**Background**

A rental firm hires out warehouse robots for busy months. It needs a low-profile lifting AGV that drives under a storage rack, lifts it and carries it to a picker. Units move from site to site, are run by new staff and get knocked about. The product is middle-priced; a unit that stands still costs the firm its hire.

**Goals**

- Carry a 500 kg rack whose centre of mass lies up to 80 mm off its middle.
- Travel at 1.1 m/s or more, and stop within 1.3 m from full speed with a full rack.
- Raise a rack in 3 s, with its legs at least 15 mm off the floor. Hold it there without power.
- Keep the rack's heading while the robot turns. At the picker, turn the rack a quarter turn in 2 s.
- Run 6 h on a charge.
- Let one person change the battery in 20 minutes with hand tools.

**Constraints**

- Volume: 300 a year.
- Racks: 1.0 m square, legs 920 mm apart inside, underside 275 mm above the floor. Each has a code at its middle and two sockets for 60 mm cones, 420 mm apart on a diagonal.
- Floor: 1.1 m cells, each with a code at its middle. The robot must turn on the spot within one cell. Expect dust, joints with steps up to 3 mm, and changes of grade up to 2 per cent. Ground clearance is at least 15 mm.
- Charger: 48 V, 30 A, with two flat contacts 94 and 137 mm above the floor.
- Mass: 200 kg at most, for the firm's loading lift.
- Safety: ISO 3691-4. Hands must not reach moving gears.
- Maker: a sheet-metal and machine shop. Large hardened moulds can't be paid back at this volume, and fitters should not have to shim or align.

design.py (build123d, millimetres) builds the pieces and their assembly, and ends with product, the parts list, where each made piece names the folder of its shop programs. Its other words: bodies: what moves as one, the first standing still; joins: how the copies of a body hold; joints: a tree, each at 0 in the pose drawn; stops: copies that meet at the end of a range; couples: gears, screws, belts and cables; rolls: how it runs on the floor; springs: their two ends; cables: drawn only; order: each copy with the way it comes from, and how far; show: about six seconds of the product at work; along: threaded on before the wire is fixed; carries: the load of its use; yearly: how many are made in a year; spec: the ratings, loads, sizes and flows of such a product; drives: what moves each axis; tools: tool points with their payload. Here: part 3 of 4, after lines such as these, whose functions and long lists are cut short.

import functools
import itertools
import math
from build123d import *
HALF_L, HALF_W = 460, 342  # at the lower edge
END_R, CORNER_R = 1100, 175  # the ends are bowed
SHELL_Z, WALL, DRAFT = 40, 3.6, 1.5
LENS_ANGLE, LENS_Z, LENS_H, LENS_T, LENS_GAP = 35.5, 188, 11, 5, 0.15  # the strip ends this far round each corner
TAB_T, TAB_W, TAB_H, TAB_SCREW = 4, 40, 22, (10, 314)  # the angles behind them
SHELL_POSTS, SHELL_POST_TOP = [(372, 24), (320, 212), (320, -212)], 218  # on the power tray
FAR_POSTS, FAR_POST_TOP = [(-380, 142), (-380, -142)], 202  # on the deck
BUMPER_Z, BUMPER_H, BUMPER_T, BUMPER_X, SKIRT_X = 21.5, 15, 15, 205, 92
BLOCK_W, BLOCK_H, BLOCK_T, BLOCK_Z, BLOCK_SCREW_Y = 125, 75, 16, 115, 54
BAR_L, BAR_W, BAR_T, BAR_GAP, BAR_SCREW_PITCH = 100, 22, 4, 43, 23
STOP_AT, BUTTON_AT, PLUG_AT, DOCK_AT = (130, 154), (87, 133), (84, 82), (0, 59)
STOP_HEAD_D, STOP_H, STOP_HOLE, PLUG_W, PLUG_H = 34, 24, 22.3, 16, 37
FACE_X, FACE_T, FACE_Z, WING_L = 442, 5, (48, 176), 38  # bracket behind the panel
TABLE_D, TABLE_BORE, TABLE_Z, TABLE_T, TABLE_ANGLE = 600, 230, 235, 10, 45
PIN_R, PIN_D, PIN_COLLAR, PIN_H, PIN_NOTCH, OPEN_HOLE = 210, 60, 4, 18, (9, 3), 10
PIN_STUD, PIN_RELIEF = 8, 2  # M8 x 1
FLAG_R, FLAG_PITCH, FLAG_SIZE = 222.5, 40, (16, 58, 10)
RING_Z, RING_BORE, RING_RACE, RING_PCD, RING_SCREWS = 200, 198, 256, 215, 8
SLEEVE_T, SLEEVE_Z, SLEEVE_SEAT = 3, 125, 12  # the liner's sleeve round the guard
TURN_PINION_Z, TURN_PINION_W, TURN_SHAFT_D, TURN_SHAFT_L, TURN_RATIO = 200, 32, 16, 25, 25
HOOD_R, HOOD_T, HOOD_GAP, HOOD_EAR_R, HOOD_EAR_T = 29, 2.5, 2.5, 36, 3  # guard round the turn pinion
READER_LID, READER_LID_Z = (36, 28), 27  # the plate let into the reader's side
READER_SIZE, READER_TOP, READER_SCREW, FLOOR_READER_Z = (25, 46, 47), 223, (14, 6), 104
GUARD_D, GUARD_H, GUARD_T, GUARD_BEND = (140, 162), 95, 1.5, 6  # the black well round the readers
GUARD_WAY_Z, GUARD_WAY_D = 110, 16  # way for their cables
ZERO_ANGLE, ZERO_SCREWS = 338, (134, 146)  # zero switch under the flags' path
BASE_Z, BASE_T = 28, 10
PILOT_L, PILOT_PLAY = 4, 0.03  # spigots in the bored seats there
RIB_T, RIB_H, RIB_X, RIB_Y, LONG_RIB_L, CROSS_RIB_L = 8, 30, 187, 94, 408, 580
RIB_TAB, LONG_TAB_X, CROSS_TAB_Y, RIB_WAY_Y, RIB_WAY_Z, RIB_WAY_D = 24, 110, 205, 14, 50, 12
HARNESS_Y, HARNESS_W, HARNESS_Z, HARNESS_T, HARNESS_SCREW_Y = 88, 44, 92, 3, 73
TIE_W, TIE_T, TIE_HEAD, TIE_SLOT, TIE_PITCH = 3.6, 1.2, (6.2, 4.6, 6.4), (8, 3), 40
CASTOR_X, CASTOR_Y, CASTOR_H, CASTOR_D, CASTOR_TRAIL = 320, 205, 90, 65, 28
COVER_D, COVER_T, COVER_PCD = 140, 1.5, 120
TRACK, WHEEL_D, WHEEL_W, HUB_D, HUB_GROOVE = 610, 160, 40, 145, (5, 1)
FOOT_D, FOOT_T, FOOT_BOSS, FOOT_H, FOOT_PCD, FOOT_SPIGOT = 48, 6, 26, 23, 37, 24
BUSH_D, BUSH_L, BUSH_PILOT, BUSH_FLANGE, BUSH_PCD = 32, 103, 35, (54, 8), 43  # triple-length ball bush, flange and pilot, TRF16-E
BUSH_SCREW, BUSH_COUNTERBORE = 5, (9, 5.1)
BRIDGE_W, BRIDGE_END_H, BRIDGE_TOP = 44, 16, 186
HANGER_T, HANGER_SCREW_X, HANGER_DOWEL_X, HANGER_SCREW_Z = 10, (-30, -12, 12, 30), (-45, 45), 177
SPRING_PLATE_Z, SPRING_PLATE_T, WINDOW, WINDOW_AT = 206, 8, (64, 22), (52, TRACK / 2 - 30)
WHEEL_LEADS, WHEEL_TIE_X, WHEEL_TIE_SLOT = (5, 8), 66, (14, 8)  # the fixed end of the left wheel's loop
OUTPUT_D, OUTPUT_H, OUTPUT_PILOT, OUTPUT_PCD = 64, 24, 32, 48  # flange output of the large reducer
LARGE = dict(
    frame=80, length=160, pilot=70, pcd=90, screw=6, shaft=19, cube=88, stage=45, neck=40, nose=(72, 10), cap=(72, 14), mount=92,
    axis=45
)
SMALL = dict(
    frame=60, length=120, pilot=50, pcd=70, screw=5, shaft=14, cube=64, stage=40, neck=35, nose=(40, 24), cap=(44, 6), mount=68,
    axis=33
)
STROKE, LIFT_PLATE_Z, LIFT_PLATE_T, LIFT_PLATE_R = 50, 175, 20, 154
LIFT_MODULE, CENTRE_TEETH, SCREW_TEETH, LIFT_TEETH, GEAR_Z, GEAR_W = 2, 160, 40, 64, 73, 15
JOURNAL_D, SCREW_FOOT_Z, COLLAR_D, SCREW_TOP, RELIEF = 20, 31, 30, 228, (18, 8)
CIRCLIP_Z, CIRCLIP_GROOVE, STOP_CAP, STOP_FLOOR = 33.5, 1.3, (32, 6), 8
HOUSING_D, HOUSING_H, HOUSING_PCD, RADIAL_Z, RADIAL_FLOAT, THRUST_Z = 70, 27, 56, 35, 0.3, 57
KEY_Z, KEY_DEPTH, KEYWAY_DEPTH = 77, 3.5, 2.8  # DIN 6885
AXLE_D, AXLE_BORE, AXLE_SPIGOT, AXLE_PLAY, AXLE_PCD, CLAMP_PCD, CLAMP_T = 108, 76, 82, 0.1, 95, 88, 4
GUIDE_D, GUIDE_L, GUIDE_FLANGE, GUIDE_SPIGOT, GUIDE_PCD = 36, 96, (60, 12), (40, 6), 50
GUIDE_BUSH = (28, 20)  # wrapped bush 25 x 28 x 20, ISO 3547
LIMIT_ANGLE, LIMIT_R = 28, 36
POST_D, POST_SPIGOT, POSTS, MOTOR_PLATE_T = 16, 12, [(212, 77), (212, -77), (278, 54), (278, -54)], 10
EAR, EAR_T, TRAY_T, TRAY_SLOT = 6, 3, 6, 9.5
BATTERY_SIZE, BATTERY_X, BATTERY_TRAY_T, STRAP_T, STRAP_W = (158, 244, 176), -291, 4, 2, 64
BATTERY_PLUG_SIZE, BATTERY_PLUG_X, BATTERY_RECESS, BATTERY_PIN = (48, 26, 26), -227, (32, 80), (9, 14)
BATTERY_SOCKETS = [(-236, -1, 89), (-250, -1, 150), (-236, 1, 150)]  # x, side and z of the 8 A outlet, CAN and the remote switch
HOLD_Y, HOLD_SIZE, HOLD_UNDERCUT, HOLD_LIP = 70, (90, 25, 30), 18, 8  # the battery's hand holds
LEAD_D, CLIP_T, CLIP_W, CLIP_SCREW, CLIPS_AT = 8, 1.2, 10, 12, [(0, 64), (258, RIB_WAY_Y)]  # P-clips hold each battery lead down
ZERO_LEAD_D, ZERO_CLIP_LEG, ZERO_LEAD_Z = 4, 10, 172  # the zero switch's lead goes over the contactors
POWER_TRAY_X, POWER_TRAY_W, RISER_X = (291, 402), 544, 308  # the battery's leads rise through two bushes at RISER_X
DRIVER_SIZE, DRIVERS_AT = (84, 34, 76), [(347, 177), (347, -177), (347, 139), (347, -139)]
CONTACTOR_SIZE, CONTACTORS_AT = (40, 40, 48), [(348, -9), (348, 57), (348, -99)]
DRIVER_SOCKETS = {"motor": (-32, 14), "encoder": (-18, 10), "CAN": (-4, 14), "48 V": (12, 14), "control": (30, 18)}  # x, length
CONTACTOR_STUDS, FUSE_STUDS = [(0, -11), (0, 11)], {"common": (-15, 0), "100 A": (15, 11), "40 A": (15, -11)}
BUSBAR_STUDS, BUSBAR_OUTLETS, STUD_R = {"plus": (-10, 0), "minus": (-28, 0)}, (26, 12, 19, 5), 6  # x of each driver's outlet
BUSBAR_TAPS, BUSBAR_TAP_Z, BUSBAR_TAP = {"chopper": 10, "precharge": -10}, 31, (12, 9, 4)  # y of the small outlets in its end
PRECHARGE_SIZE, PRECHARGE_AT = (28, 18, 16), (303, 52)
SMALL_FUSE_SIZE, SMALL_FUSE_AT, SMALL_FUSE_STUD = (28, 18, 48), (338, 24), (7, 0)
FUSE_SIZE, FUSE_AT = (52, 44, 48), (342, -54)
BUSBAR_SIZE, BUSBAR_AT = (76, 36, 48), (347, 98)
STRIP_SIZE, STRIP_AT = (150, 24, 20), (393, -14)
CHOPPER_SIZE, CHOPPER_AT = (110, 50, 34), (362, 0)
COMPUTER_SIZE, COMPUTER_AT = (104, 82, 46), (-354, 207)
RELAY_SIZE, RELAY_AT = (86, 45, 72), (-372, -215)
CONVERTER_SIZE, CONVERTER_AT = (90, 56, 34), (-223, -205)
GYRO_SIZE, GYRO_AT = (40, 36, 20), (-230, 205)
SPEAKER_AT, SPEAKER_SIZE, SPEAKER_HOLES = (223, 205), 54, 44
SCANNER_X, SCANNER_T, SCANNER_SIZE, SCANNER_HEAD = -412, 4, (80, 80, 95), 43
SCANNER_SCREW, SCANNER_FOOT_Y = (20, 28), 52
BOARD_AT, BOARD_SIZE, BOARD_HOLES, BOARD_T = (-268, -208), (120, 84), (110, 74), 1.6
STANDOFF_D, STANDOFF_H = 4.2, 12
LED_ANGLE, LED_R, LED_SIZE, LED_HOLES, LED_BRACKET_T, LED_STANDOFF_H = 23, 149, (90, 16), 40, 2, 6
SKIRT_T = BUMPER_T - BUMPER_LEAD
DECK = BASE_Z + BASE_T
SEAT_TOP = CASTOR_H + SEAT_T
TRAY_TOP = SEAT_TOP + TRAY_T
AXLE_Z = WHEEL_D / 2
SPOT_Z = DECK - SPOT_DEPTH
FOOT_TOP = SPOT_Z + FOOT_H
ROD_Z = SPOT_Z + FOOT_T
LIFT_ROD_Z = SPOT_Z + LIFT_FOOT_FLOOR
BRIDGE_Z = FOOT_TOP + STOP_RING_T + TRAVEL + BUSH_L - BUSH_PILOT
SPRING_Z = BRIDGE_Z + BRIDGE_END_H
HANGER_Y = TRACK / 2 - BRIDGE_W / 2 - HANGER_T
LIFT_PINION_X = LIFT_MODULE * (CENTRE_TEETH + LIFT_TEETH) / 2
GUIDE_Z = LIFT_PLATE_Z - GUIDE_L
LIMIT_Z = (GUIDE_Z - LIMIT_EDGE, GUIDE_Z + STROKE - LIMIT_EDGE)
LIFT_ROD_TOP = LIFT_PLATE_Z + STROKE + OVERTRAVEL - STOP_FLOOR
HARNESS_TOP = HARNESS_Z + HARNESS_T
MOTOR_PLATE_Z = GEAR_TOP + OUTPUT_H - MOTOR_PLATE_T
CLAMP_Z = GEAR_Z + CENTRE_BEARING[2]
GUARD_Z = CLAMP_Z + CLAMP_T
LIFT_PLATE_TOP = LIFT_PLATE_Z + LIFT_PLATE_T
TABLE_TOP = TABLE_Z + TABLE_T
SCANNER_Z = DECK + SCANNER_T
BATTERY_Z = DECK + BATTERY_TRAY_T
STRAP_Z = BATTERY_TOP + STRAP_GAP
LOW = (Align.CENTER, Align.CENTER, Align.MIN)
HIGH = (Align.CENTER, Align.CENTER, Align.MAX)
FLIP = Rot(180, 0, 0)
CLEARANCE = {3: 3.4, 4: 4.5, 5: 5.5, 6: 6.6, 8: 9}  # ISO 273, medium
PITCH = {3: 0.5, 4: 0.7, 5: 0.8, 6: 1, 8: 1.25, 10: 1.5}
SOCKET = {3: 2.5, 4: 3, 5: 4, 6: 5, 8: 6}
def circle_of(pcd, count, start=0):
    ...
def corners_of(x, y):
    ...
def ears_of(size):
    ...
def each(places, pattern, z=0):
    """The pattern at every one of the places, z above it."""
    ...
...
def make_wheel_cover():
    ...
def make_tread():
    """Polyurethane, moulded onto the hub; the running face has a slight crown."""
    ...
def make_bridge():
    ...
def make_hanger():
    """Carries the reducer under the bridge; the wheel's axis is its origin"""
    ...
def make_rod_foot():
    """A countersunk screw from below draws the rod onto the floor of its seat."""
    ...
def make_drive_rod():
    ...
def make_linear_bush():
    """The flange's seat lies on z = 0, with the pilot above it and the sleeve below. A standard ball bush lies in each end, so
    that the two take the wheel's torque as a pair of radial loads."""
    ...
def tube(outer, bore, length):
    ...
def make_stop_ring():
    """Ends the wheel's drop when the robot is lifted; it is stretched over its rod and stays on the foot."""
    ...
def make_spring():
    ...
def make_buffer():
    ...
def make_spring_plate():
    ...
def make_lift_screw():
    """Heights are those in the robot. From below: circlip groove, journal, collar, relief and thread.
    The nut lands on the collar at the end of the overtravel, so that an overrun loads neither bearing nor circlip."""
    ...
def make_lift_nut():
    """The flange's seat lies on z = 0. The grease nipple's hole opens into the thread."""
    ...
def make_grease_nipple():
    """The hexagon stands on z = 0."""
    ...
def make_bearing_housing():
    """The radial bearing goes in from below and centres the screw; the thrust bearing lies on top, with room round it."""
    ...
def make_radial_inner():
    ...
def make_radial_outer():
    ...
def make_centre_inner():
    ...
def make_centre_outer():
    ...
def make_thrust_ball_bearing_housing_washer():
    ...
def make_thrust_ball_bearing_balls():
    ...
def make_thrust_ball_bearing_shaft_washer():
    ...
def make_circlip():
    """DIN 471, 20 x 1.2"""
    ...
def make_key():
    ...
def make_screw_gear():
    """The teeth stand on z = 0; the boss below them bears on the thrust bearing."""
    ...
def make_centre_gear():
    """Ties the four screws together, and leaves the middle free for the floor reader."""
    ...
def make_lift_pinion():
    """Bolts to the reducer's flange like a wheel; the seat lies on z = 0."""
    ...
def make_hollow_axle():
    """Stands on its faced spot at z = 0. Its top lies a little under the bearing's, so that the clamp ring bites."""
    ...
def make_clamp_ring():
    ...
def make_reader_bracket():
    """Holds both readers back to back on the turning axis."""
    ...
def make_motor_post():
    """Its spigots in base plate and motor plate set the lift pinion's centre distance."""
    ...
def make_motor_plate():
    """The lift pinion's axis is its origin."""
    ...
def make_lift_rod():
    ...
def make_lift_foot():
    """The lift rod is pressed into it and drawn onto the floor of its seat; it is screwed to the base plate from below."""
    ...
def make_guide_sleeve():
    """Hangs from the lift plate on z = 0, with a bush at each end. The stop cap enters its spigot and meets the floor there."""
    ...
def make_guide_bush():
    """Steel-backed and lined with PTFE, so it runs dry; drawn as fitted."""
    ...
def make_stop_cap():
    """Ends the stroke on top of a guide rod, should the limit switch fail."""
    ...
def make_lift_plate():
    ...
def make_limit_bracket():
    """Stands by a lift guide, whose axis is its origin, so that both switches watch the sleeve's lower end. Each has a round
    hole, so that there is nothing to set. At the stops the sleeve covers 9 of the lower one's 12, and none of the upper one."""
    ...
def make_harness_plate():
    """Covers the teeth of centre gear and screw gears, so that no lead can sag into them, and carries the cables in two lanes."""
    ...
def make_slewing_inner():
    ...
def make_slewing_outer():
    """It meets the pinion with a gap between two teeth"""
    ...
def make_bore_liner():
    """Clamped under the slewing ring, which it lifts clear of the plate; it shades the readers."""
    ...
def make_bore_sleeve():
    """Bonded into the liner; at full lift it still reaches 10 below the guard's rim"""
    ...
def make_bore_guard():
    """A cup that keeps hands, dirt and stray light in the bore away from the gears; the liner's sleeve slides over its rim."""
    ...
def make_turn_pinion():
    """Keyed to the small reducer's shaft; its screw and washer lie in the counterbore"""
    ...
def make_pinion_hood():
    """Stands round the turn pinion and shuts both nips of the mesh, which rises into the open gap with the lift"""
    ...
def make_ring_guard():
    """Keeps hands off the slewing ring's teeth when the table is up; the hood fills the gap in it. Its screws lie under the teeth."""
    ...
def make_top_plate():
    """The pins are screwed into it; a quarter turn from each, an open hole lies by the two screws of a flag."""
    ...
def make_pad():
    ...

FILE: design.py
def make_locating_pin():
    """A cone that finds the rack's socket; four notches in its collar take a hook spanner."""
    r, stud, length = PIN_D / 2, PIN_STUD / 2, TABLE_T
    with BuildPart() as pin:
        thread = [
            (0, -length), (stud - 0.8, -length), (stud, 0.8 - length), (stud, -PIN_RELIEF), (stud - 0.8, -PIN_RELIEF),
            (stud - 0.8, 0)
        ]
        revolve(turned(*thread, (r, 0), (r, PIN_COLLAR), (1, PIN_H), (0, PIN_H)))
        with BuildSketch():
            with PolarLocations(r, 4, 45):
                SlotOverall(*PIN_NOTCH)
        extrude(amount=PIN_H, mode=Mode.SUBTRACT)
    return pin.part


def make_flag():
    """Hangs under the top plate for the zero switch"""
    with BuildPart() as flag:
        with BuildSketch():
            RectangleRounded(*FLAG_SIZE[:2], 3)
        extrude(amount=FLAG_SIZE[2])
        with Locations(FLAG_PATTERN):
            Hole(8 / 2)
    return flag.part


def make_zero_bracket():
    """Reaches out from the lift plate to hold the zero switch under the flags' path"""
    with BuildPart() as bracket:
        with BuildSketch():
            with Locations((ZERO_SCREWS[0] - 7, 0)):
                RectangleRounded(FLAG_R + 20 - ZERO_SCREWS[0], 26, 4, align=(Align.MIN, Align.CENTER))
            with Locations([(r, 0) for r in ZERO_SCREWS]):
                Circle(CLEARANCE[5] / 2, mode=Mode.SUBTRACT)
            with Locations((FLAG_R, 0)):
                Circle(12.5 / 2, mode=Mode.SUBTRACT)
        extrude(amount=3)
    return bracket.part


def make_reader():
    """A code reader with its light; the window looks along +z."""
    with BuildPart() as reader:
        Box(*READER_SIZE, align=LOW)
        fillet(reader.edges().filter_by(Axis.Z), 2)
        with BuildSketch(Plane.XY.offset(READER_SIZE[2])):
            RectangleRounded(READER_SIZE[0] - 2, READER_SIZE[1] - 2, 1)
        extrude(amount=-1.5, mode=Mode.SUBTRACT)
        with BuildSketch(Plane.YZ.offset(READER_SIZE[0] / 2)):  # the seam round its side plate
            with Locations((0, READER_LID_Z)):
                RectangleRounded(READER_LID[0] + 1.6, READER_LID[1] + 1.6, 2.8)
                RectangleRounded(*READER_LID, 2, mode=Mode.SUBTRACT)
        extrude(amount=-0.6, mode=Mode.SUBTRACT)
        with Locations(READER_PATTERN):
            Hole(CLEARANCE[3] / 2)
    return reader.part


def make_reader_bezel():
    with BuildPart() as bezel:
        with BuildSketch():
            RectangleRounded(READER_SIZE[0] - 2, READER_SIZE[1] - 2, 1)
            RectangleRounded(READER_SIZE[0] - 9, READER_SIZE[1] - 11, 1, mode=Mode.SUBTRACT)
        extrude(amount=-1.5)
    return bezel.part


# ---------------------------------------------------------------- Trays and electrics


def tray(x0, x1, y0, y1, screws, drilled):
    """A flat tray that keeps clear of the shell and of the castors' screws; drilled maps each hole size to its places."""
    with BuildPart() as plate:
        with BuildSketch():
            with Locations((x0, y0)):
                RectangleRounded(x1 - x0, y1 - y0, 6, align=Align.MIN)
            add(outline(14), mode=Mode.INTERSECT)
            with Locations(screws):
                SlotOverall(TRAY_SLOT, CLEARANCE[5], rotation=90, mode=Mode.SUBTRACT)
            with Locations(each(CASTORS, CASTOR_PATTERN)):
                Circle(CLEARANCE[8] / 2, mode=Mode.SUBTRACT)
        extrude(amount=TRAY_T)
        for d, places in drilled.items():
            with Locations(plan_of(places)):
                Hole(d / 2)
    return plate.part


def make_power_tray():
    drilled = {4: POWER_EARS + each(LED_BRACKETS, LED_FEET) + ZERO_CLIP_SCREWS, RIB_WAY_D: RISERS}
    with BuildPart() as plate:
        add(tray(*POWER_TRAY_X, -POWER_TRAY_W / 2, POWER_TRAY_W / 2, TRAY_SCREWS[:2] + TRAY_SCREWS[6:], drilled))
        with Locations([Pos(*at) * FLIP for at in SHELL_POSTS]):
            CounterSinkHole(CLEARANCE[6] / 2, 1.12 * 6, counter_sink_angle=90)
    return plate.part


def make_computer_tray():
    half = COMPUTER_SIZE[0] / 2 + 2 * EAR + 1
    return tray(COMPUTER_AT[0] - half, COMPUTER_AT[0] + half, CASTOR_Y - 46, POWER_TRAY_W / 2, TRAY_SCREWS[2:4], {4: COMPUTER_EARS})


def make_control_tray():
    drilled = {4: RELAY_EARS, STANDOFF_D: each([Pos(*BOARD_AT)], BOARD_PATTERN)}
    ends = RELAY_AT[0] - RELAY_SIZE[1] / 2 - 3, BOARD_AT[0] + BOARD_SIZE[0] / 2 + 3
    return tray(*ends, -POWER_TRAY_W / 2, 46 - CASTOR_Y, TRAY_SCREWS[4:6], drilled)

def make_led_bracket():
    """Its origin is the centre of the shell's corner. Two clinch standoffs keep the board's tracks off the steel."""
    t = LED_BRACKET_T
    upright = LED_R - LED_STANDOFF_H + t / 2
    with BuildPart() as bracket:
        section = bent(Plane.XZ, t, (LED_R - 27, TRAY_TOP + t / 2), (upright, TRAY_TOP + t / 2), (upright, LENS_Z + LENS_H + 2))
        extrude(section, amount=LED_HOLES / 2 + 6, both=True)
        with Locations(each(LED_FEET, [Pos()], TRAY_TOP)):
            Hole(CLEARANCE[4] / 2, 4)
        with Locations(each([LED_FACE], LED_PATTERN)):
            Hole(STANDOFF_D / 2, LED_STANDOFF_H + 1)
    return bracket.part


def make_scanner_bracket():
    """The scanner is screwed to it from below, and comes off the deck with it."""
    with BuildPart() as bracket:
        with BuildSketch(Plane.XY.offset(DECK)):
            with Locations((SCANNER_X, 0)):
                RectangleRounded(2 * SCANNER_SCREW[0] + 20, 2 * SCANNER_FOOT_Y + 18, 4)
            with Locations(SCANNER_FEET):
                Circle(CLEARANCE[5] / 2, mode=Mode.SUBTRACT)
        extrude(amount=SCANNER_T)
        with Locations(each(SCANNER_SCREWS, [FLIP], DECK)):
            CounterSinkHole(CLEARANCE[4] / 2, 1.12 * 4, counter_sink_angle=90)
    return bracket.part


def board(size, holes):
    with BuildPart() as laminate:
        with BuildSketch():
            Rectangle(*size)
            with Locations(holes):
                Circle(3.2 / 2, mode=Mode.SUBTRACT)
        extrude(amount=BOARD_T)
    return laminate.part


def make_io_board():
    return board(BOARD_SIZE, BOARD_PATTERN)


def make_led_board():
    return board(LED_SIZE, LED_PATTERN)


def unit(size, sockets=(), studs=(), fins=0):
    """A bought case on two ears, with sockets (x, length) and terminal studs (x, y) on top, and fins along its sides."""
    length, width, height = size
    with BuildPart() as case:
        Box(*size, align=LOW)
        fillet(case.edges().filter_by(Axis.Z), 3)
        if fins:
            with Locations((0, width / 2, 8), (0, -width / 2, 8)):
                with GridLocations((length - 12) / fins, 0, fins, 1):
                    Box(4, 8, height, align=LOW, mode=Mode.SUBTRACT)
        with BuildSketch():
            RectangleRounded(length + 4 * EAR - 2, min(width - 8, 24), 3)
            with Locations(ears_of(size)):
                Circle(CLEARANCE[4] / 2, mode=Mode.SUBTRACT)
        extrude(amount=EAR_T)
        for x, long in sockets:
            with Locations((x, 0, height)):
                Box(long, 14, 8, align=LOW)
        for x, y in studs:
            with BuildSketch(Plane.XY.offset(height)):
                with Locations((x, y)):
                    RegularPolygon(STUD_R, 6)
            extrude(amount=10)
    return case.part


def make_driver():
    return unit(DRIVER_SIZE, sockets=DRIVER_SOCKETS.values(), fins=9)


def make_contactor():
    return unit(CONTACTOR_SIZE, studs=CONTACTOR_STUDS)


def make_fuse_block():
    return unit(FUSE_SIZE, studs=FUSE_STUDS.values())


def make_busbar_block():
    with BuildPart() as block:
        add(unit(BUSBAR_SIZE, sockets=[(16, 32)], studs=BUSBAR_STUDS.values()))
        with Locations(*TAPS.values()):
            Box(*BUSBAR_TAP, align=LOW)
    return block.part


def make_precharge_fuse():
    return unit(SMALL_FUSE_SIZE, studs=[SMALL_FUSE_STUD])


def make_precharge_resistor():
    return unit(PRECHARGE_SIZE)


def make_brake_chopper():
    return unit(CHOPPER_SIZE, fins=12)


def make_terminal_strip():
    return unit(STRIP_SIZE, fins=14)


def make_safety_relay():
    return unit(RELAY_SIZE, sockets=[(-18, 28), (18, 28)])


def make_converter():
    return unit(CONVERTER_SIZE, fins=10)


def make_gyro():
    return unit(GYRO_SIZE)


def make_computer():
    with BuildPart() as computer:
        add(unit(COMPUTER_SIZE, sockets=[(36, 20)], fins=11))
        with Locations([(-30, y, COMPUTER_SIZE[2]) for y in (25, -25)]):  # the radio's two aerials
            Cone(5, 3.5, 44, align=LOW)
    return computer.part


def make_battery():
    length, width, height = BATTERY_SIZE
    ceiling = BATTERY_PLUG_SIZE[2] - BATTERY_TRAY_T + 1
    with BuildPart() as pack:
        Box(*BATTERY_SIZE, align=LOW)
        fillet(pack.edges(), 5)
        with Locations((length / 2, 0, 0)):  # recess for the plug
            Box(2 * BATTERY_RECESS[0], BATTERY_RECESS[1], ceiling, align=LOW, mode=Mode.SUBTRACT)
        with Locations([Pos(BATTERY_PLUG_X - BATTERY_X, side * RIB_WAY_Y, ceiling) * FLIP for side in (1, -1)]):
            Hole(BATTERY_PIN[0] / 2, BATTERY_PIN[1] + 1)
        with Locations([facing((x - BATTERY_X, side * width / 2, z - BATTERY_Z), (0, side, 0)) for x, side, z in BATTERY_SOCKETS]):
            Cylinder(5, 6, align=LOW)
        for half in HALVES:  # hand holds, undercut for the fingers
            with Locations(half * Pos(0, HOLD_Y, height - HOLD_SIZE[2])):
                for size in (HOLD_SIZE, (HOLD_SIZE[0], HOLD_SIZE[1] + HOLD_UNDERCUT, HOLD_SIZE[2] - HOLD_LIP)):
                    Box(*size, align=(Align.CENTER, Align.MIN, Align.MIN), mode=Mode.SUBTRACT)
    return pack.part


def make_battery_plug():
    """The battery is lowered onto its two pins; they stay dead until the power button closes the battery's own contactor."""
    with BuildPart() as plug:
        add(unit(BATTERY_PLUG_SIZE))
        with Locations([(side * RIB_WAY_Y, 0, BATTERY_PLUG_SIZE[2]) for side in (1, -1)]):
            Cylinder(BATTERY_PIN[0] / 2, BATTERY_PIN[1], align=LOW)
        chamfer(plug.edges().group_by(Axis.Z)[-1], 1.5)
    return plug.part


def make_scanner():
    """Its beam leaves the head in the middle of the shell's slot."""
    length, width, height = SCANNER_SIZE
    with BuildPart() as scanner:
        Box(length, width, height - SCANNER_HEAD, align=LOW)
        fillet(scanner.edges().filter_by(Axis.Z), 12)
        with Locations((0, 0, height - SCANNER_HEAD)):
            Cone(length / 2 - 2, length / 2 - 5, SCANNER_HEAD, align=LOW)
        with Locations(each([FLIP], SCANNER_PATTERN)):
            Hole(4 / 2, 9)
    return scanner.part


def make_speaker():
    with BuildPart() as speaker:
        with BuildSketch():
            RectangleRounded(SPEAKER_SIZE, SPEAKER_SIZE, 5)
            with Locations(corners_of(SPEAKER_HOLES / 2, SPEAKER_HOLES / 2)):
                Circle(CLEARANCE[4] / 2, mode=Mode.SUBTRACT)
        extrude(amount=EAR_T)
        Cone(26, 16, 16, align=LOW)
        Cylinder(16, 26, align=LOW)
        Cone(21, 8, 9, align=LOW, mode=Mode.SUBTRACT)
    return speaker.part


def make_proximity_switch():
    """M12 x 1; the sensing face lies on z = 0."""
    with BuildPart() as switch:
        Cylinder(6, 38, align=HIGH)
        Cylinder(4.5, 45, align=HIGH)
    return switch.part


# ---------------------------------------------------------------- Controls on the end panel; each seats on z = 0


def make_stop_body():
    with BuildPart() as body:
        Cylinder(14.5, 4, align=LOW)
        Cylinder(9, STOP_H - 8, align=LOW)
        Cylinder(11, 14, align=HIGH)
        Cylinder(9.5, 34, align=HIGH)  # two opening contacts
    return body.part


def make_stop_head():
    with BuildPart() as head:
        with Locations((0, 0, 7)):
            Cone(STOP_HEAD_D / 2, STOP_HEAD_D / 2 - 1, STOP_H - 7, align=LOW)
        fillet(head.edges().sort_by(Axis.Z)[-1], 2.5)
        with Locations((0, 0, STOP_H)):
            Hole(10, 0.6)
        Hole(9, STOP_H - 8)
    return head.part


def make_power_button():
    with BuildPart() as button:
        Cylinder(11, 9, align=LOW)
        chamfer(button.edges().sort_by(Axis.Z)[-1], 1)
        Cylinder(9.5, 14, align=HIGH)
        Cylinder(8, 30, align=HIGH)
        with Locations((0, 0, 7)):
            add(make_button_light(), mode=Mode.SUBTRACT)
    return button.part


def make_button_light():
    return tube(17, 12, 2)


def make_key_switch():
    """Flush in the far end, behind the bumper's line; the key is out"""
    with BuildPart() as switch:
        Cylinder(11, 3, align=LOW)
        chamfer(switch.edges().sort_by(Axis.Z)[-1], 1)
        Cylinder(9.5, 14, align=HIGH)
        Cylinder(8, 30, align=HIGH)
        with Locations((0, 0, 3)):
            Box(8, 2, 16, align=HIGH, mode=Mode.SUBTRACT)
    return switch.part


def make_dock_sensor():
    with BuildPart() as sensor:
        Cylinder(8, 16, align=LOW)
        fillet(sensor.edges().sort_by(Axis.Z)[-1], 3)
        Cylinder(6, 20, align=HIGH)
    return sensor.part


def make_charging_plug():
    """Two-pole 50 A battery connector in a flanged housing."""
    with BuildPart() as plug:
        with Locations((0, 0, 14)):
            Box(PLUG_W, PLUG_H, 48, align=HIGH)
        fillet(plug.edges().filter_by(Axis.Z), 1.5)
        with BuildSketch():
            RectangleRounded(PLUG_W + 4, PLUG_H + 25, 3)
            with Locations(PLUG_PATTERN):
                Circle(CLEARANCE[4] / 2, mode=Mode.SUBTRACT)
        extrude(amount=EAR_T)
        with BuildSketch(Plane.XY.offset(14)):
            with Locations((0, 8.5), (0, -8.5)):
                RectangleRounded(10, 12, 1)
                Rectangle(2, 7, mode=Mode.SUBTRACT)  # contact blade
            with Locations((-PLUG_W / 2, 0)):
                Rectangle(4, 4, rotation=45)  # key
        extrude(amount=-10, mode=Mode.SUBTRACT)
    return plug.part


def make_cable_lug():
    with BuildPart() as lug:
        with BuildSketch():
            with Locations((3, 0)):
                SlotOverall(17, 11)
            Circle(4.3 / 2, mode=Mode.SUBTRACT)
        extrude(amount=1.5)
        with Locations(on_face((0, 4), 9)):
            Cylinder(4, 10, align=LOW)
    return lug.part


# ---------------------------------------------------------------- Standard parts; a screw bears on z = 0


def screw_with(d, length, head, socket_af, socket_depth):
    """head: the half section of the head, from the shank up to the axis."""
    with BuildPart() as screw:
        revolve(turned((0, -length), (d / 2 - 0.4, -length), (d / 2, 0.4 - length), *head))
        with BuildSketch(Plane.XY.offset(head[-1][1])):
            RegularPolygon(socket_af / 2, 6, major_radius=False)
        extrude(amount=-socket_depth, mode=Mode.SUBTRACT)
    return screw.part


@functools.cache
def make_cap_screw(d, length):
    """ISO 4762"""
    r = {3: 5.5, 4: 7, 5: 8.5, 6: 10, 8: 13}[d] / 2
    return screw_with(d, length, [(d / 2, 0), (r, 0), (r, d - 0.3), (r - 0.3, d), (0, d)], SOCKET[d], d / 2)


@functools.cache
def make_button_screw(d, length):
    """ISO 7380"""
    r, h = {3: 5.7, 4: 7.6, 5: 9.5, 6: 10.5, 8: 14}[d] / 2, 0.55 * d
    dome = [(r, 0.15 * h), (0.9 * r, 0.4 * h), (0.7 * r, 0.75 * h), (0.45 * r, h), (0, h)]
    return screw_with(d, length, [(d / 2, 0), (r, 0), *dome], 0.6 * d, 0.6 * h)


@functools.cache
def make_countersunk_screw(d, length):
    """ISO 10642"""
    return screw_with(d, length, [(d / 2, -0.62 * d), (1.12 * d, 0), (0, 0)], 0.6 * d, 0.4 * d)


def make_flag_screw():
    """DIN 963, M8 x 20"""
    with BuildPart() as screw:
        revolve(turned((0, -20), (4, -20), (4, -3.25), (7.25, 0), (0, 0)))
        Box(2, 16, 1.8, align=HIGH, mode=Mode.SUBTRACT)
    return screw.part


@functools.cache
def make_nut(d, across, height):
    with BuildPart() as nut:
        with BuildSketch():
            RegularPolygon(across / 2, 6, major_radius=False)
            Circle(d / 2, mode=Mode.SUBTRACT)
        extrude(amount=height)
    return nut.part


def make_standoff(height):
    """Self-clinching, M3; z = 0 is the sheet's far face."""
    return tube(STANDOFF_D, 3, height)


def make_dowel(d, length):
    with BuildPart() as dowel:
        Cylinder(d / 2, length, align=LOW)
        chamfer(dowel.edges().filter_by(GeomType.CIRCLE), 0.5)
    return dowel.part


def make_guard_grommet():
    """The guard's outer face lies on z = 0."""
    lip, neck, r = GUARD_WAY_D / 2 + 2.5, GUARD_WAY_D / 2, GUARD_WAY_D / 2 - 2
    with BuildPart() as grommet:
        revolve(
            turned((r, 2), (lip, 2), (lip, 0), (neck, 0), (neck, -GUARD_T), (lip, -GUARD_T), (lip, -GUARD_T - 2), (r, -GUARD_T - 2))
        )
        fillet(grommet.edges().group_by(Axis.Z)[0] + grommet.edges().group_by(Axis.Z)[-1], 0.8)
    return grommet.part


def make_cable_bush():
    """Lines a battery lead's hole in a cross rib or the tray; it is pushed in up to its flange on z = 0, and grips by 0.6."""
    with BuildPart() as bush:
        Cylinder(RIB_WAY_D / 2 + 0.3, RIB_T + 2, align=HIGH)
        chamfer(bush.edges().sort_by(Axis.Z)[0], 0.8)
        Cylinder(RIB_WAY_D / 2 + 2.5, 2, align=LOW)
        Hole((LEAD_D + 0.5) / 2)
    return bush.part


def make_cable_clip(d, leg):
    """A nylon P-clip, drawn closed with its two legs as one"""
    r = d / 2 + CLIP_T
    with BuildPart() as clip:
        with BuildSketch(Plane.XZ):
            Rectangle(leg + 5, 2 * CLIP_T, align=Align.MIN)
            with Locations((0, r)):
                Circle(r)
                Circle(d / 2, mode=Mode.SUBTRACT)
        extrude(amount=CLIP_W / 2, both=True)
        with Locations((leg, 0)):
            Hole(CLEARANCE[4] / 2)
    return clip.part


def make_cable_tie(bundle, plate_t):
    """Closed round cables that lie side by side on a plate, and round the plate's web between two slots."""
    with BuildPart() as tie:
        with BuildSketch(Plane.YZ) as loop:
            with Locations((0, -plate_t)):
                Rectangle(sum(bundle), plate_t + max(bundle), align=Align.MIN)
            held = fillet(loop.vertices().group_by(Axis.Y)[-1], min(bundle) / 2 - 0.2)
            offset(amount=TIE_T)
            add(held, mode=Mode.SUBTRACT)
        extrude(amount=TIE_W / 2, both=True)
        with Locations((0, sum(bundle), 0)):
            Box(*TIE_HEAD, align=(Align.CENTER, Align.MIN, Align.MIN))
    return tie.part


# ---------------------------------------------------------------- Assembly


def up(places, z):
    return [place * Pos(0, 0, z) for place in places]


def flipped(places):
    return [place * FLIP for place in places]


def copies(piece, places):
    return [place * piece for place in places]


WHEELS = up(WHEEL_REDUCERS, (TRACK - WHEEL_W) / 2 - HANGER_Y)
CASTOR_WHEELS = each(CASTORS, [Pos(-CASTOR_TRAIL, 0, CASTOR_D / 2) * Rot(-90, 0, 0)])
BUSHES = up(DRIVE_BUSHES, BRIDGE_Z)
GUIDE_BUSHES = each(GUIDES, [Pos(0, 0, z) for z in (GUIDE_Z + 1, LIFT_PLATE_Z - STOP_FLOOR - GUIDE_BUSH[1] - 1)])
NIPPLES = each(LIFT_SCREWS, [NIPPLE], LIFT_PLATE_Z)
BUFFERS = (
    each(HALVES, [Pos(0, TRACK / 2, BRIDGE_TOP)]) + [Pos(*at, SHELL_POST_TOP) for at in SHELL_POSTS]
    + [Pos(*at, FAR_POST_TOP) for at in FAR_POSTS]
)
HANGER_DOWELS = each(HALVES, [facing((x, HANGER_Y, HANGER_SCREW_Z), (0, 1, 0)) for x in HANGER_DOWEL_X])
RIB_WAYS = each(HALVES, [on_face((side * RIB_WAY_Y, RIB_WAY_Z), RIB_X + RIB_T / 2) for side in (1, -1)])
KEYS = each(LIFT_SCREWS, [facing((JOURNAL_D / 2 - KEY_DEPTH, 0, KEY_Z), (1, 0, 0))])
SKIRTS = each(HALVES, [Pos(side * (BUMPER_X + SKIRT_X) / 2, HALF_W - SKIRT_T, BUMPER_Z) for side in (1, -1)])
LIFT_PINION = LIFT_REDUCER * Pos(0, 0, OUTPUT_H)
SWITCHES = (
    [LIMIT * facing((GUIDE_D / 2 + 2, 0, z), (-1, 0, 0)) for z in LIMIT_Z] + [ZERO * Pos(FLAG_R, 0, TABLE_Z - FLAG_SIZE[2] - 2.5)]
)
SWITCH_NUTS = (
    [LIMIT * on_face((0, z), LIMIT_R + x) for z in LIMIT_Z for x in (-6, 3)]
    + [ZERO * Pos(FLAG_R, 0, LIFT_PLATE_TOP + z) for z in (-6, 3)]
)
LED_BOARDS = [bracket * LED_FACE * half for bracket, half in zip(LED_BRACKETS, HALVES)]  # both plugs point to the middle
IO_BOARD = Pos(*BOARD_AT, SEAT_TOP + STANDOFF_H)

# Each set of screws: its head, thread, length and places. All that go into metal, and both pins, are set with medium threadlocker.
CAP, BUTTON, SUNK = "ISO4762", "ISO7380", "ISO10642"
SCREWS = {
    "Castor screw": (CAP, 8, 16, flipped(each(CASTORS, CASTOR_PATTERN, CASTOR_H - 6))),
    "Foot screw": (CAP, 5, 16, each(DRIVE_RODS, FOOT_PATTERN, SPOT_Z + FOOT_T)),
    "Rod screw": (SUNK, 8, 25, flipped(up(DRIVE_RODS + GUIDES, SPOT_Z - PILOT_L))),
    "Lift foot screw": (BUTTON, 6, 20, flipped(each(GUIDES, LIFT_FOOT_PATTERN, BASE_Z))),
    "Guide screw": (CAP, 5, 25, flipped(each(GUIDES, GUIDE_PATTERN, LIFT_PLATE_Z - GUIDE_FLANGE[1]))),
    "Bush screw": (CAP, BUSH_SCREW, 16, flipped(each(BUSHES, BUSH_PATTERN, BUSH_COUNTERBORE[1] - BUSH_FLANGE[1]))),
    "Hanger screw": (CAP, 6, 25, each(HALVES, [facing((x, HANGER_Y, HANGER_SCREW_Z), (0, -1, 0)) for x in HANGER_SCREW_X])),
    "Large reducer screw": (CAP, 6, 20, each(LARGE_REDUCERS, mount_of(LARGE), HANGER_T)),
    "Large servo screw": (CAP, 6, 20, flipped(each(LARGE_MOTORS, flange_of(LARGE), -8))),
    "Small reducer screw": (CAP, 5, 30, each([TURN_REDUCER], mount_of(SMALL), LIFT_PLATE_T)),
    "Small servo screw": (CAP, 5, 20, flipped(each([TURN_MOTOR], flange_of(SMALL), -8))),
    "Hub screw": (CAP, 4, 12, each(LARGE_MOTORS, [clamp_screw_of(LARGE)]) + [TURN_MOTOR * clamp_screw_of(SMALL)]),
    "Wheel screw": (CAP, 8, 30, each(WHEELS, OUTPUT_PATTERN, WHEEL_W - 9)),
    "Cover screw": (BUTTON, 4, 10, each(WHEELS, COVER_PATTERN, WHEEL_W + COVER_T)),
    "Spring plate screw": (BUTTON, 8, 30, up(DRIVE_RODS, SPRING_PLATE_Z + SPRING_PLATE_T)),
    "Axle screw": (BUTTON, 5, 20, flipped(up(AXLE_PATTERN, BASE_Z))),
    "Clamp screw": (CAP, 4, 16, up(CLAMP_PATTERN[::3], GUARD_Z + GUARD_T) + up(CLAMP_PATTERN[1:3], GUARD_Z + GUARD_T + CLAMP_T)),
    "Housing screw": (BUTTON, 6, 20, flipped(each(LIFT_SCREWS, HOUSING_PATTERN, BASE_Z))),
    "Post screw": (
        BUTTON, 8, 20, [Pos(*at, BASE_Z) * FLIP for at in POSTS] + [Pos(*at, MOTOR_PLATE_Z + MOTOR_PLATE_T) for at in POSTS]
    ),
    "Lift pinion screw": (BUTTON, 8, 20, each([LIFT_PINION], OUTPUT_PATTERN, GEAR_W - 6)),
    "Nut screw": (CAP, 6, 30, each(LIFT_SCREWS, NUT_PATTERN, LIFT_PLATE_TOP)),
    "Stop cap screw": (SUNK, 8, 20, up(GUIDES, LIFT_ROD_TOP + STOP_CAP[1])),
    "Ring screw": (CAP, 6, 45, up(RING_PATTERN, TABLE_Z - 7.5)),
    "Turn pinion screw": (BUTTON, 6, 12, up([TURN_PINION], TURN_PINION_Z + TURN_SHAFT_L + 1.6)),
    "Hood screw": (BUTTON, 4, 12, each([HOOD], HOOD_PATTERN, HOOD_EAR_T)),
    "Ring guard screw": (BUTTON, 4, 10, up(RING_GUARD_PATTERN, LIFT_PLATE_TOP + GUARD_T)),
    "Zero screw": (BUTTON, 5, 12, [ZERO * Pos(r, 0, LIFT_PLATE_TOP + 3) for r in ZERO_SCREWS]),
    "Table screw": (SUNK, 5, 20, each([TABLE], TABLE_PATTERN, TABLE_TOP)),
    "Reader screw": (CAP, 3, 30, each(READERS, READER_PATTERN)),
    "Harness screw": (BUTTON, 4, 12, up(HARNESS_SCREWS, HARNESS_Z + HARNESS_T)),
    "Bracket screw": (
        CAP, 5, 12, each([LIMIT], LIMIT_SCREWS, DECK + 3) + up(WING_FEET, DECK + FACE_T) + up(SCANNER_FEET, SCANNER_Z)
    ),
    "Tab screw": (CAP, 5, 12, up(TAB_SCREWS, DECK + TAB_T)),
    "Scanner screw": (SUNK, 4, 10, flipped(up(SCANNER_SCREWS, DECK))),
    "Battery tray screw": (SUNK, 4, 10, up(BATTERY_TRAY_SCREWS, BATTERY_Z)),
    "Tray screw": (CAP, 5, 12, up(TRAY_SCREWS, TRAY_TOP)),
    "Strap screw": (CAP, 5, 10, up(STRAP_SCREWS, SEAT_TOP + STRAP_T)),
    "Unit screw": (CAP, 4, 8, up(POWER_EARS + COMPUTER_EARS + RELAY_EARS, EAR_T) + up(ZERO_CLIP_SCREWS, 2 * CLIP_T)),
    "Deck screw": (CAP, 4, 10, up(DECK_EARS, EAR_T) + up(SPEAKER_PATTERN, DECK + EAR_T) + up(CLIP_SCREWS, 2 * CLIP_T)),
    "Shell post screw": (SUNK, 6, 20, [Pos(*at, SEAT_TOP) * FLIP for at in SHELL_POSTS]),
    "Far post screw": (BUTTON, 6, 25, [Pos(*at, BASE_Z) * FLIP for at in FAR_POSTS]),
    "LED bracket screw": (BUTTON, 4, 8, each(LED_BRACKETS, LED_FEET, TRAY_TOP + LED_BRACKET_T)),
    "Board screw": (BUTTON, 3, 6, each([IO_BOARD], BOARD_PATTERN, BOARD_T) + each(LED_BOARDS, LED_PATTERN, BOARD_T)),
    "Block screw": (CAP, 5, 16, each([BLOCK], BLOCK_PATTERN, BLOCK_T - 5)),
    "Bar screw": (SUNK, 3, 16, each(each([BLOCK], BARS), BAR_PATTERN, BAR_T)),
    "Lug screw": (BUTTON, 4, 6, up(LUGS, 1.5)),
    "Plug screw": (CAP, 4, 8, each([on_face(PLUG_AT)], PLUG_PATTERN, EAR_T)),
    "Panel screw": (BUTTON, 4, 6, PANEL_SCREWS),
    "Shell screw": (BUTTON, 4, 8, SHELL_SCREWS),
}


def screws(name):
    head, d, length, places = SCREWS[name]
    return copies({CAP: make_cap_screw, BUTTON: make_button_screw, SUNK: make_countersunk_screw}[head](d, length), places)


def ties(name):
    bundle, places = TIES[name]
    return copies(make_cable_tie(bundle, HARNESS_T), up(places, HARNESS_TOP))


if __name__ == "__main__":
    assembly = Compound(
        children=[
            Pos(0, 0, DECK) * make_base_plate(),  # Base plate-1
            *copies(make_long_rib(), each(HALVES, [Pos(0, RIB_Y + RIB_T / 2, DECK) * Rot(90, 0, 0)])),  # Long rib
            *copies(make_cross_rib(), each(HALVES, [on_face((0, DECK), RIB_X - RIB_T / 2)])),  # Cross rib
            *copies(make_castor_seat(), SEATS),  # Castor seat
            *copies(make_bumper_rail(), up(HALVES, BUMPER_Z)),  # Bumper rail
            *copies(make_shell_tab(), SHELL_TABS),  # Shell tab
            Pos(BATTERY_X, 0, DECK) * make_battery_tray(),  # Battery tray-1
            *copies(make_castor_plate(), up(CASTORS, CASTOR_H)),  # Castor plate
            *copies(make_castor_fork(), up(CASTORS, CASTOR_H)),  # Castor fork
            *copies(make_castor_wheel(), CASTOR_WHEELS),  # Castor wheel
            *copies(make_rod_foot(), up(DRIVE_RODS, SPOT_Z)),  # Rod foot
            *copies(make_drive_rod(), up(DRIVE_RODS, ROD_Z)),  # Drive rod
            *copies(make_stop_ring(), up(DRIVE_BUSHES, FOOT_TOP)),  # Stop ring
            *copies(make_linear_bush(), BUSHES),  # Linear bush
            *copies(make_bridge(), each(HALVES, [Pos(0, TRACK / 2)])),  # Bridge
            *copies(make_hanger(), each(HALVES, [facing((0, HANGER_Y, AXLE_Z), (0, 1, 0), (-1, 0, 0))])),  # Hanger
            *copies(make_dowel(5, 20), HANGER_DOWELS),  # Hanger dowel
            *copies(make_buffer(), BUFFERS),  # Buffer
            *copies(make_spring(), up(DRIVE_BUSHES, SPRING_Z)),  # Spring
            *copies(make_spring_plate(), up(HALVES, SPRING_PLATE_Z)),  # Spring plate
            *copies(make_wheel_hub(), WHEELS),  # Wheel hub
            *copies(make_tread(), WHEELS),  # Tread
            *copies(make_wheel_cover(), up(WHEELS, WHEEL_W)),  # Wheel cover
            *copies(make_large_reducer(), LARGE_REDUCERS),  # Large reducer
            *copies(make_large_output(), LARGE_REDUCERS),  # Large output
            *copies(make_large_input(), LARGE_MOTORS),  # Large input
            *copies(make_large_servo(), LARGE_MOTORS),  # Large servo
            *copies(make_large_rotor(), LARGE_MOTORS),  # Large rotor

            Pos(0, 0, SPOT_Z) * make_hollow_axle(),  # Hollow axle-1
            Pos(0, 0, GEAR_Z) * make_centre_inner(),  # Centre bearing inner-1
            Pos(0, 0, GEAR_Z) * make_centre_outer(),  # Centre bearing outer-1
            Pos(0, 0, GEAR_Z) * Rot(0, 0, 180 / CENTRE_TEETH) * make_centre_gear(),  # Centre gear-1
            Pos(0, 0, CLAMP_Z) * make_clamp_ring(),  # Clamp ring-1
            *copies(make_bearing_housing(), up(LIFT_SCREWS, SPOT_Z)),  # Bearing housing
            *copies(make_radial_inner(), up(LIFT_SCREWS, RADIAL_Z)),  # Radial bearing inner
            *copies(make_radial_outer(), up(LIFT_SCREWS, RADIAL_Z)),  # Radial bearing outer
            *copies(make_thrust_ball_bearing_housing_washer(), up(LIFT_SCREWS, THRUST_Z)),  # Thrust bearing seat
            *copies(make_thrust_ball_bearing_balls(), up(LIFT_SCREWS, THRUST_Z)),  # Thrust bearing balls
            *copies(make_thrust_ball_bearing_shaft_washer(), up(LIFT_SCREWS, THRUST_Z)),  # Thrust bearing washer
            *copies(make_lift_screw(), LIFT_SCREWS),  # Lift screw
            *copies(make_key(), KEYS),  # Key
            *copies(make_screw_gear(), up(LIFT_SCREWS, GEAR_Z)),  # Screw gear
            *copies(make_circlip(), up(LIFT_SCREWS, CIRCLIP_Z + 0.05)),  # Circlip
            *copies(make_lift_nut(), up(LIFT_SCREWS, LIFT_PLATE_Z)),  # Lift nut
            *copies(make_grease_nipple(), NIPPLES),  # Grease nipple
            *copies(make_motor_post(), [Pos(*at, SPOT_Z) for at in POSTS]),  # Motor post
            Pos(LIFT_PINION_X, 0, MOTOR_PLATE_Z) * make_motor_plate(),  # Motor plate-1
            LIFT_PINION * make_lift_pinion(),  # Lift pinion-1
            *copies(make_lift_foot(), up(GUIDES, SPOT_Z)),  # Lift foot
            *copies(make_lift_rod(), up(GUIDES, LIFT_ROD_Z)),  # Lift rod
            *copies(make_guide_sleeve(), up(GUIDES, LIFT_PLATE_Z)),  # Guide sleeve
            *copies(make_guide_bush(), GUIDE_BUSHES),  # Guide bush
            *copies(make_stop_cap(), up(GUIDES, LIFT_ROD_TOP)),  # Stop cap
            Pos(0, 0, LIFT_PLATE_Z) * make_lift_plate(),  # Lift plate-1
            LIMIT * make_limit_bracket(),  # Limit bracket-1
            ZERO * Pos(0, 0, LIFT_PLATE_TOP) * make_zero_bracket(),  # Zero bracket-1
            *copies(make_proximity_switch(), SWITCHES),  # Proximity switch
            *copies(make_nut(12, 18, 6), [*SWITCH_NUTS, on_face(DOCK_AT, FACE_X - FACE_T - 6)]),  # Switch nut
            TURN_REDUCER * make_small_reducer(),  # Small reducer-1
            TURN_PINION * Pos(0, 0, LIFT_PLATE_Z) * make_small_output(),  # Small output-1
            TURN_MOTOR * make_small_input(),  # Small input-1
            TURN_MOTOR * make_small_servo(),  # Small servo-1
            TURN_MOTOR * make_small_rotor(),  # Small rotor-1
            TURN_PINION * Pos(0, 0, TURN_PINION_Z) * make_turn_pinion(),  # Turn pinion-1
            TURN_PINION * Pos(0, 0, TURN_PINION_Z + TURN_SHAFT_L) * tube(18, 6.4, 1.6),  # Pinion washer-1
            Pos(0, 0, LIFT_PLATE_TOP) * make_bore_liner(),  # Bore liner-1
            Pos(0, 0, SLEEVE_Z) * make_bore_sleeve(),  # Bore sleeve-1
            HOOD * make_pinion_hood(),  # Pinion hood-1
            Pos(0, 0, LIFT_PLATE_TOP) * make_ring_guard(),  # Ring guard-1
            Pos(0, 0, RING_Z) * make_slewing_inner(),  # Slewing ring inner-1
            TABLE * Pos(0, 0, RING_Z) * make_slewing_outer(),  # Slewing ring outer-1
            *copies(make_dowel(6, 50), up(RING_DOWELS, TABLE_Z - 52)),  # Dowel
            TABLE * Pos(0, 0, TABLE_Z) * make_top_plate(),  # Top plate-1
            *copies(make_pad(), [TABLE * Rot(0, 0, 45 + 90 * k) * Pos(0, 0, TABLE_TOP) for k in range(4)]),  # Pad
            *copies(make_locating_pin(), each([TABLE], circle_of(2 * PIN_R, 2), TABLE_TOP)),  # Locating pin
            *copies(make_flag(), each([TABLE], FLAGS, TABLE_Z - FLAG_SIZE[2])),  # Flag
            *copies(make_flag_screw(), each([TABLE], each(FLAGS, FLAG_PATTERN), TABLE_TOP)),  # Flag screw
            Pos(0, 0, GUARD_Z) * make_bore_guard(),  # Bore guard-1
            Pos(0, 0, GUARD_Z) * GUARD_WAY * make_guard_grommet(),  # Guard grommet-1
            Pos() * make_reader_bracket(),  # Reader bracket-1
            *copies(make_reader(), READERS),  # Reader
            *copies(make_reader_bezel(), up(READERS, READER_SIZE[2])),  # Reader bezel
            Pos(0, 0, HARNESS_Z) * make_harness_plate(),  # Harness plate-1
            *ties("Trunk tie"),  # Trunk tie
            *ties("Reader tie"),  # Reader tie
            *ties("Lead tie"),  # Lead tie
            *ties("Motor tie"),  # Motor tie
            WHEEL_TIE * make_cable_tie(WHEEL_LEADS, SPRING_PLATE_T),  # Wheel tie-1
            Pos(BATTERY_X, 0, BATTERY_Z) * make_battery(),  # Battery-1
            Pos() * make_battery_strap(),  # Battery strap-1
            Pos(-CASTOR_X, 0, STRAP_Z) * make_strap_pad(),  # Strap pad-1
            BATTERY_PLUG * make_battery_plug(),  # Battery plug-1
            *copies(make_cable_bush(), RIB_WAYS + RISERS),  # Cable bush
            *copies(make_cable_clip(LEAD_D, CLIP_SCREW), CLIPS),  # Cable clip
            ZERO_CLIP * make_cable_clip(ZERO_LEAD_D, ZERO_CLIP_LEG),  # Zero clip-1
            Pos(0, 0, SEAT_TOP) * make_power_tray(),  # Power tray-1
            Pos(0, 0, SEAT_TOP) * make_computer_tray(),  # Computer tray-1
            Pos(0, 0, SEAT_TOP) * make_control_tray(),  # Control tray-1
            *copies(make_driver(), DRIVERS),  # Servo driver
            *copies(make_contactor(), CONTACTORS),  # Contactor
            FUSE * make_fuse_block(),  # Main fuse-1
            BUSBAR * make_busbar_block(),  # Busbar block-1
            PRECHARGE * make_precharge_resistor(),  # Precharge resistor-1
            SMALL_FUSE * make_precharge_fuse(),  # Precharge fuse-1
            CHOPPER * make_brake_chopper(),  # Brake chopper-1
            STRIP * make_terminal_strip(),  # Terminal strip-1
            COMPUTER * make_computer(),  # Computer-1
            RELAY * make_safety_relay(),  # Safety relay-1
            CONVERTER * make_converter(),  # Converter-1
            GYRO * make_gyro(),  # Gyro-1
            Pos(*SPEAKER_AT, DECK) * make_speaker(),  # Speaker-1
            Pos() * make_scanner_bracket(),  # Scanner bracket-1
            Pos(SCANNER_X, 0, SCANNER_Z) * make_scanner(),  # Scanner-1
            *copies(make_standoff(STANDOFF_H), each([IO_BOARD], BOARD_PATTERN, -STANDOFF_H)),  # Standoff
            IO_BOARD * make_io_board(),  # IO board-1
            *copies(make_led_bracket(), LED_BRACKETS),  # LED bracket
            *copies(make_standoff(LED_STANDOFF_H), each(LED_BOARDS, LED_PATTERN, -LED_STANDOFF_H)),  # LED standoff
            *copies(make_led_board(), LED_BOARDS),  # LED board
            Pos() * make_panel_bracket(),  # Panel bracket-1
            BLOCK * make_charging_block(),  # Charging block-1
            *copies(make_charging_bar(), each([BLOCK], BARS)),  # Charging bar
            *copies(make_cable_lug(), LUGS),  # Cable lug
            on_face(PLUG_AT) * make_charging_plug(),  # Charging plug-1
            on_face(DOCK_AT) * make_dock_sensor(),  # Dock sensor-1
            on_face(BUTTON_AT) * make_power_button(),  # Power button-1
            on_face(BUTTON_AT, FACE_X + 7) * make_button_light(),  # Button light-1
            on_face(BUTTON_AT, FACE_X - FACE_T - 3) * make_nut(19, 22, 3),  # Button nut-1
            KEY_SWITCH * make_key_switch(),  # Key switch-1
            KEY_SWITCH * Pos(0, 0, -WALL - 3.05) * make_nut(19, 22, 3),  # Button nut-2
            *copies(make_stop_body(), STOPS),  # Stop body
            *copies(make_stop_head(), STOPS),  # Stop head
            *copies(make_nut(22, 26, 5), [stop * Pos(0, 0, -t - 5) for stop, t in zip(STOPS, (FACE_T, WALL))]),  # Stop nut
            PANEL * make_end_panel(),  # End panel-1
            *copies(make_bumper(), up(HALVES, BUMPER_Z)),  # Bumper
            *copies(make_side_skirt(), SKIRTS),  # Side skirt
            *copies(make_shell_post(), [Pos(*at, TRAY_TOP) for at in SHELL_POSTS]),  # Shell post
            *copies(make_far_post(), [Pos(*at, DECK) for at in FAR_POSTS]),  # Far post
            Pos() * make_shell(),  # Shell-1
            Pos(HALF_L - END_R + lens_path()[0], 0, LENS_Z + LENS_H / 2) * make_light_lens(),  # Light lens-1
            *screws("Castor screw"),  # Castor screw
            *screws("Foot screw"),  # Foot screw
            *screws("Rod screw"),  # Rod screw
            *screws("Lift foot screw"),  # Lift foot screw
            *screws("Guide screw"),  # Guide screw
            *screws("Bush screw"),  # Bush screw
            *screws("Hanger screw"),  # Hanger screw
            *screws("Large reducer screw"),  # Large reducer screw
            *screws("Large servo screw"),  # Large servo screw
            *screws("Small reducer screw"),  # Small reducer screw
            *screws("Small servo screw"),  # Small servo screw
            *screws("Hub screw"),  # Hub screw
            *screws("Wheel screw"),  # Wheel screw
            *screws("Cover screw"),  # Cover screw
            *screws("Spring plate screw"),  # Spring plate screw
            *screws("Axle screw"),  # Axle screw
            *screws("Clamp screw"),  # Clamp screw
            *screws("Housing screw"),  # Housing screw
            *screws("Post screw"),  # Post screw
            *screws("Lift pinion screw"),  # Lift pinion screw
            *screws("Nut screw"),  # Nut screw
            *screws("Stop cap screw"),  # Stop cap screw
            *screws("Ring screw"),  # Ring screw
            *screws("Turn pinion screw"),  # Turn pinion screw
            *screws("Hood screw"),  # Hood screw
            *screws("Ring guard screw"),  # Ring guard screw
            *screws("Zero screw"),  # Zero screw
            *screws("Table screw"),  # Table screw
            *screws("Reader screw"),  # Reader screw
            *screws("Harness screw"),  # Harness screw
            *screws("Bracket screw"),  # Bracket screw
            *screws("Tab screw"),  # Tab screw
            *screws("Scanner screw"),  # Scanner screw
            *screws("Battery tray screw"),  # Battery tray screw
            *screws("Tray screw"),  # Tray screw
            *screws("Strap screw"),  # Strap screw
            *screws("Unit screw"),  # Unit screw
            *screws("Deck screw"),  # Deck screw
            *screws("Shell post screw"),  # Shell post screw
            *screws("Far post screw"),  # Far post screw
            *screws("LED bracket screw"),  # LED bracket screw
            *screws("Board screw"),  # Board screw
            *screws("Block screw"),  # Block screw
            *screws("Bar screw"),  # Bar screw
            *screws("Lug screw"),  # Lug screw
            *screws("Plug screw"),  # Plug screw
            *screws("Panel screw"),  # Panel screw
            *screws("Shell screw"),  # Shell screw
        ]
    )


# ---------------------------------------------------------------- Product


def named(name, *numbers):
    return [f"{name}-{k}" for k in numbers]


def share(name, part=1, parts=1):
    """The copies of a set of screws, or one of several equal shares of them."""
    count = len(SCREWS[name][3]) // parts
    return named(name, *range((part - 1) * count + 1, part * count + 1))


def spot(place, x=0, y=0, z=0):
    return tuple(round(v, 2) for v in (place * Pos(x, y, z)).position)


def way(place, sign=1):
    return [round(sign * v, 5) for v in Plane(place).z_dir]


def made(name, material, finish, **more):
    return {name: {"folder": name.lower().replace(" ", "_"), "material": material, "finish": finish, **more}}


def bought(name, what, material, finish, grams, threads=()):
    return {
        name: {
            "bought": what, "material": material, "finish": finish, "grams": grams,
            **({"threads": list(threads)} if threads else {})
        }
    }


def thread(d, places, start, end, male=False, pitch=None):
    return [{"male": male, "d": d, "pitch": pitch or PITCH[d], "from": spot(p, z=start), "to": spot(p, z=end)} for p in places]


def gear_motor(prefix, size, motor, gearbox, grams, output_threads):
    case_threads = (
        thread(size["screw"], mount_of(size), 0, -16) + thread(size["screw"], each([motor_face(size)], flange_of(size)), 0, 16)
    )
    return {
        **bought(f"{prefix} servo", motor, "aluminium A380", "black paint", grams[0]),
        **bought(f"{prefix} rotor", motor, "steel C45", "bright steel", grams[1]),
        **bought(f"{prefix} reducer", gearbox, "aluminium A380", "grey paint", grams[2], case_threads),
        **bought(f"{prefix} input", gearbox, "steel C45", "bright steel", grams[3], thread(4, [clamp_screw_of(size)], -3.75, -12)),
        **bought(f"{prefix} output", gearbox, "alloy steel 42CrMo4", "bright steel", grams[4], output_threads),
    }


STEEL, SHEET, ALU, ALU_SHEET = "structural steel S355", "mild steel S235", "aluminium 6061-T6", "aluminium 5052-H32"
FRAME_PAINT, SILVER, ZINC, BLACK = "#2b2d30 paint", "#c9cbce paint", "zinc steel", "#1c1d1f anodised aluminium"
CASTOR = "low twin-wheel swivel castor, plate 90 x 90, wheels 65 x 18 polyurethane, 300 kg"
SLEWING = "slewing ring bearing, four-point, sealed, 198 x 325 x 35, 128 outside teeth of module 2.5"
READER = "2D code reader with red light, 24 V 3 W"
STOP = "emergency stop button 22 mm, 34 mm head, 2 NC"
POWER = "push button 19 mm, latching, two poles, ring lit 24 V"
THRUST_NAME, CENTRE_NAME = "thrust ball bearing 51104, 20 x 35 x 10", "thin section ball bearing 6820, 100 x 125 x 13"

PIECES = {
    **made("Shell", "ABS", SILVER),
    **made("End panel", ALU_SHEET, SILVER),
    **made("Light lens", "acrylic", "#b3101c plastic"),
    **made("Side skirt", "rubber EPDM", "black rubber"),
    **made("Charging block", "phenolic laminate", "#d9781a plastic"),
    **made("Charging bar", "brass C260", "brass"),
    **made("Top plate", ALU, "#55565a anodised aluminium", threads=thread(PIN_STUD, circle_of(2 * PIN_R, 2), TABLE_T, 0, pitch=1)),
    **made("Pad", "rubber NBR", "#5d5f60 rubber"),
    **made(
        "Locating pin", "stainless steel 303", "stainless steel", threads=thread(PIN_STUD, [Pos()], -PIN_RELIEF, -TABLE_T, True, 1)
    ),
    **made("Bore liner", ALU, BLACK),
    **made("Bore sleeve", "aluminium 6063-T6", BLACK),
    **made("Pinion hood", "PA12", "black plastic"),
    **made("Ring guard", ALU_SHEET, BLACK),
    **made("Bore guard", ALU_SHEET, BLACK),
    **made("Base plate", STEEL, FRAME_PAINT),
    **made("Long rib", STEEL, FRAME_PAINT),
    **made("Cross rib", STEEL, FRAME_PAINT),
    **made("Castor seat", SHEET, FRAME_PAINT),
    **made("Shell tab", SHEET, ZINC),
    **made("Shell post", ALU, "aluminium"),
    **made("Far post", ALU, "aluminium"),
    **made("Battery tray", SHEET, FRAME_PAINT),
    **made("Battery strap", SHEET, ZINC),
    **made("Rod foot", "free-cutting steel 11SMnPb30", "blackened steel"),
    **made("Drive rod", "hardened shaft steel", "ground steel"),
    **made("Lift rod", "hardened shaft steel", "ground steel"),
    **made("Stop ring", "rubber NBR", "black rubber"),
    **made("Bridge", ALU, "aluminium"),
    **made("Hanger", STEEL, ZINC),
    **made("Spring", "spring steel", "#2457a6 paint"),
    **made("Spring plate", STEEL, ZINC),
    **made("Wheel hub", ALU, "aluminium"),
    **made("Tread", "TPU", "#9c2f26 rubber"),
    **made("Hollow axle", ALU, BLACK),
    **made("Clamp ring", SHEET, "blackened steel"),
    **made("Centre gear", "steel C45", "blackened steel"),
    **made("Screw gear", "steel C45", "blackened steel"),
    **made("Lift pinion", "steel C45", "blackened steel"),
    **made("Turn pinion", "steel C45", "blackened steel"),
    **made("Bearing housing", "free-cutting steel 11SMnPb30", "blackened steel"),
    **made("Lift screw", "steel C45", "bright steel"),
    **made("Lift nut", "phosphor bronze", "bronze"),
    **made("Motor post", "free-cutting steel 11SMnPb30", ZINC),
    **made("Motor plate", STEEL, ZINC),
    **made("Lift foot", "free-cutting steel 11SMnPb30", "blackened steel"),
    **made("Guide sleeve", "free-cutting steel 11SMnPb30", "blackened steel"),
    **made("Stop cap", STEEL, "blackened steel"),
    **made("Lift plate", ALU, BLACK),
    **made("Limit bracket", SHEET, ZINC),
    **made("Zero bracket", SHEET, ZINC),
    **made("Flag", SHEET, ZINC),
    **made("Reader bracket", SHEET, "blackened steel"),
    **made("Harness plate", ALU_SHEET, BLACK),
    **made("Power tray", ALU_SHEET, "aluminium"),
    **made("Computer tray", ALU_SHEET, "aluminium"),
    **made("Control tray", ALU_SHEET, "aluminium"),
    **made("Scanner bracket", SHEET, ZINC),
    **made("LED bracket", SHEET, ZINC),
    **made("Panel bracket", SHEET, FRAME_PAINT),
    **made("IO board", "FR4", "green"),
    **made("LED board", "FR4", "white"),
    **made("Bumper rail", SHEET, FRAME_PAINT),
    **made("Wheel cover", ALU_SHEET, "aluminium"),
    **gear_motor(
        "Large", LARGE, "servo motor 48 V 750 W, 80 flange, 2.39 N m, with encoder and 24 V spring brake",
        "right-angle gearbox 20:1: planetary input stage 10:1, spiral bevel 2:1, flange output on taper roller bearings, sealed",
        (2700, 700, 3200, 500, 1200), thread(8, OUTPUT_PATTERN, OUTPUT_H, OUTPUT_H - 13.5)
    ),
    **gear_motor(
        "Small", SMALL, "servo motor 48 V 400 W, 60 flange, 1.27 N m, with encoder and 24 V spring brake of 1.5 N m",
        "right-angle gearbox 25:1: planetary input stage 10:1, spiral bevel 2.5:1, keyed shaft 16, sealed",
        (1350, 300, 1450, 200, 480), thread(6, [Pos(0, 0, TURN_PINION_Z + TURN_SHAFT_L - LIFT_PLATE_Z)], -0.5, -14.5)
    ),
    **bought("Castor plate", CASTOR, SHEET, ZINC, 600),
    **bought("Castor fork", CASTOR, SHEET, ZINC, 480),
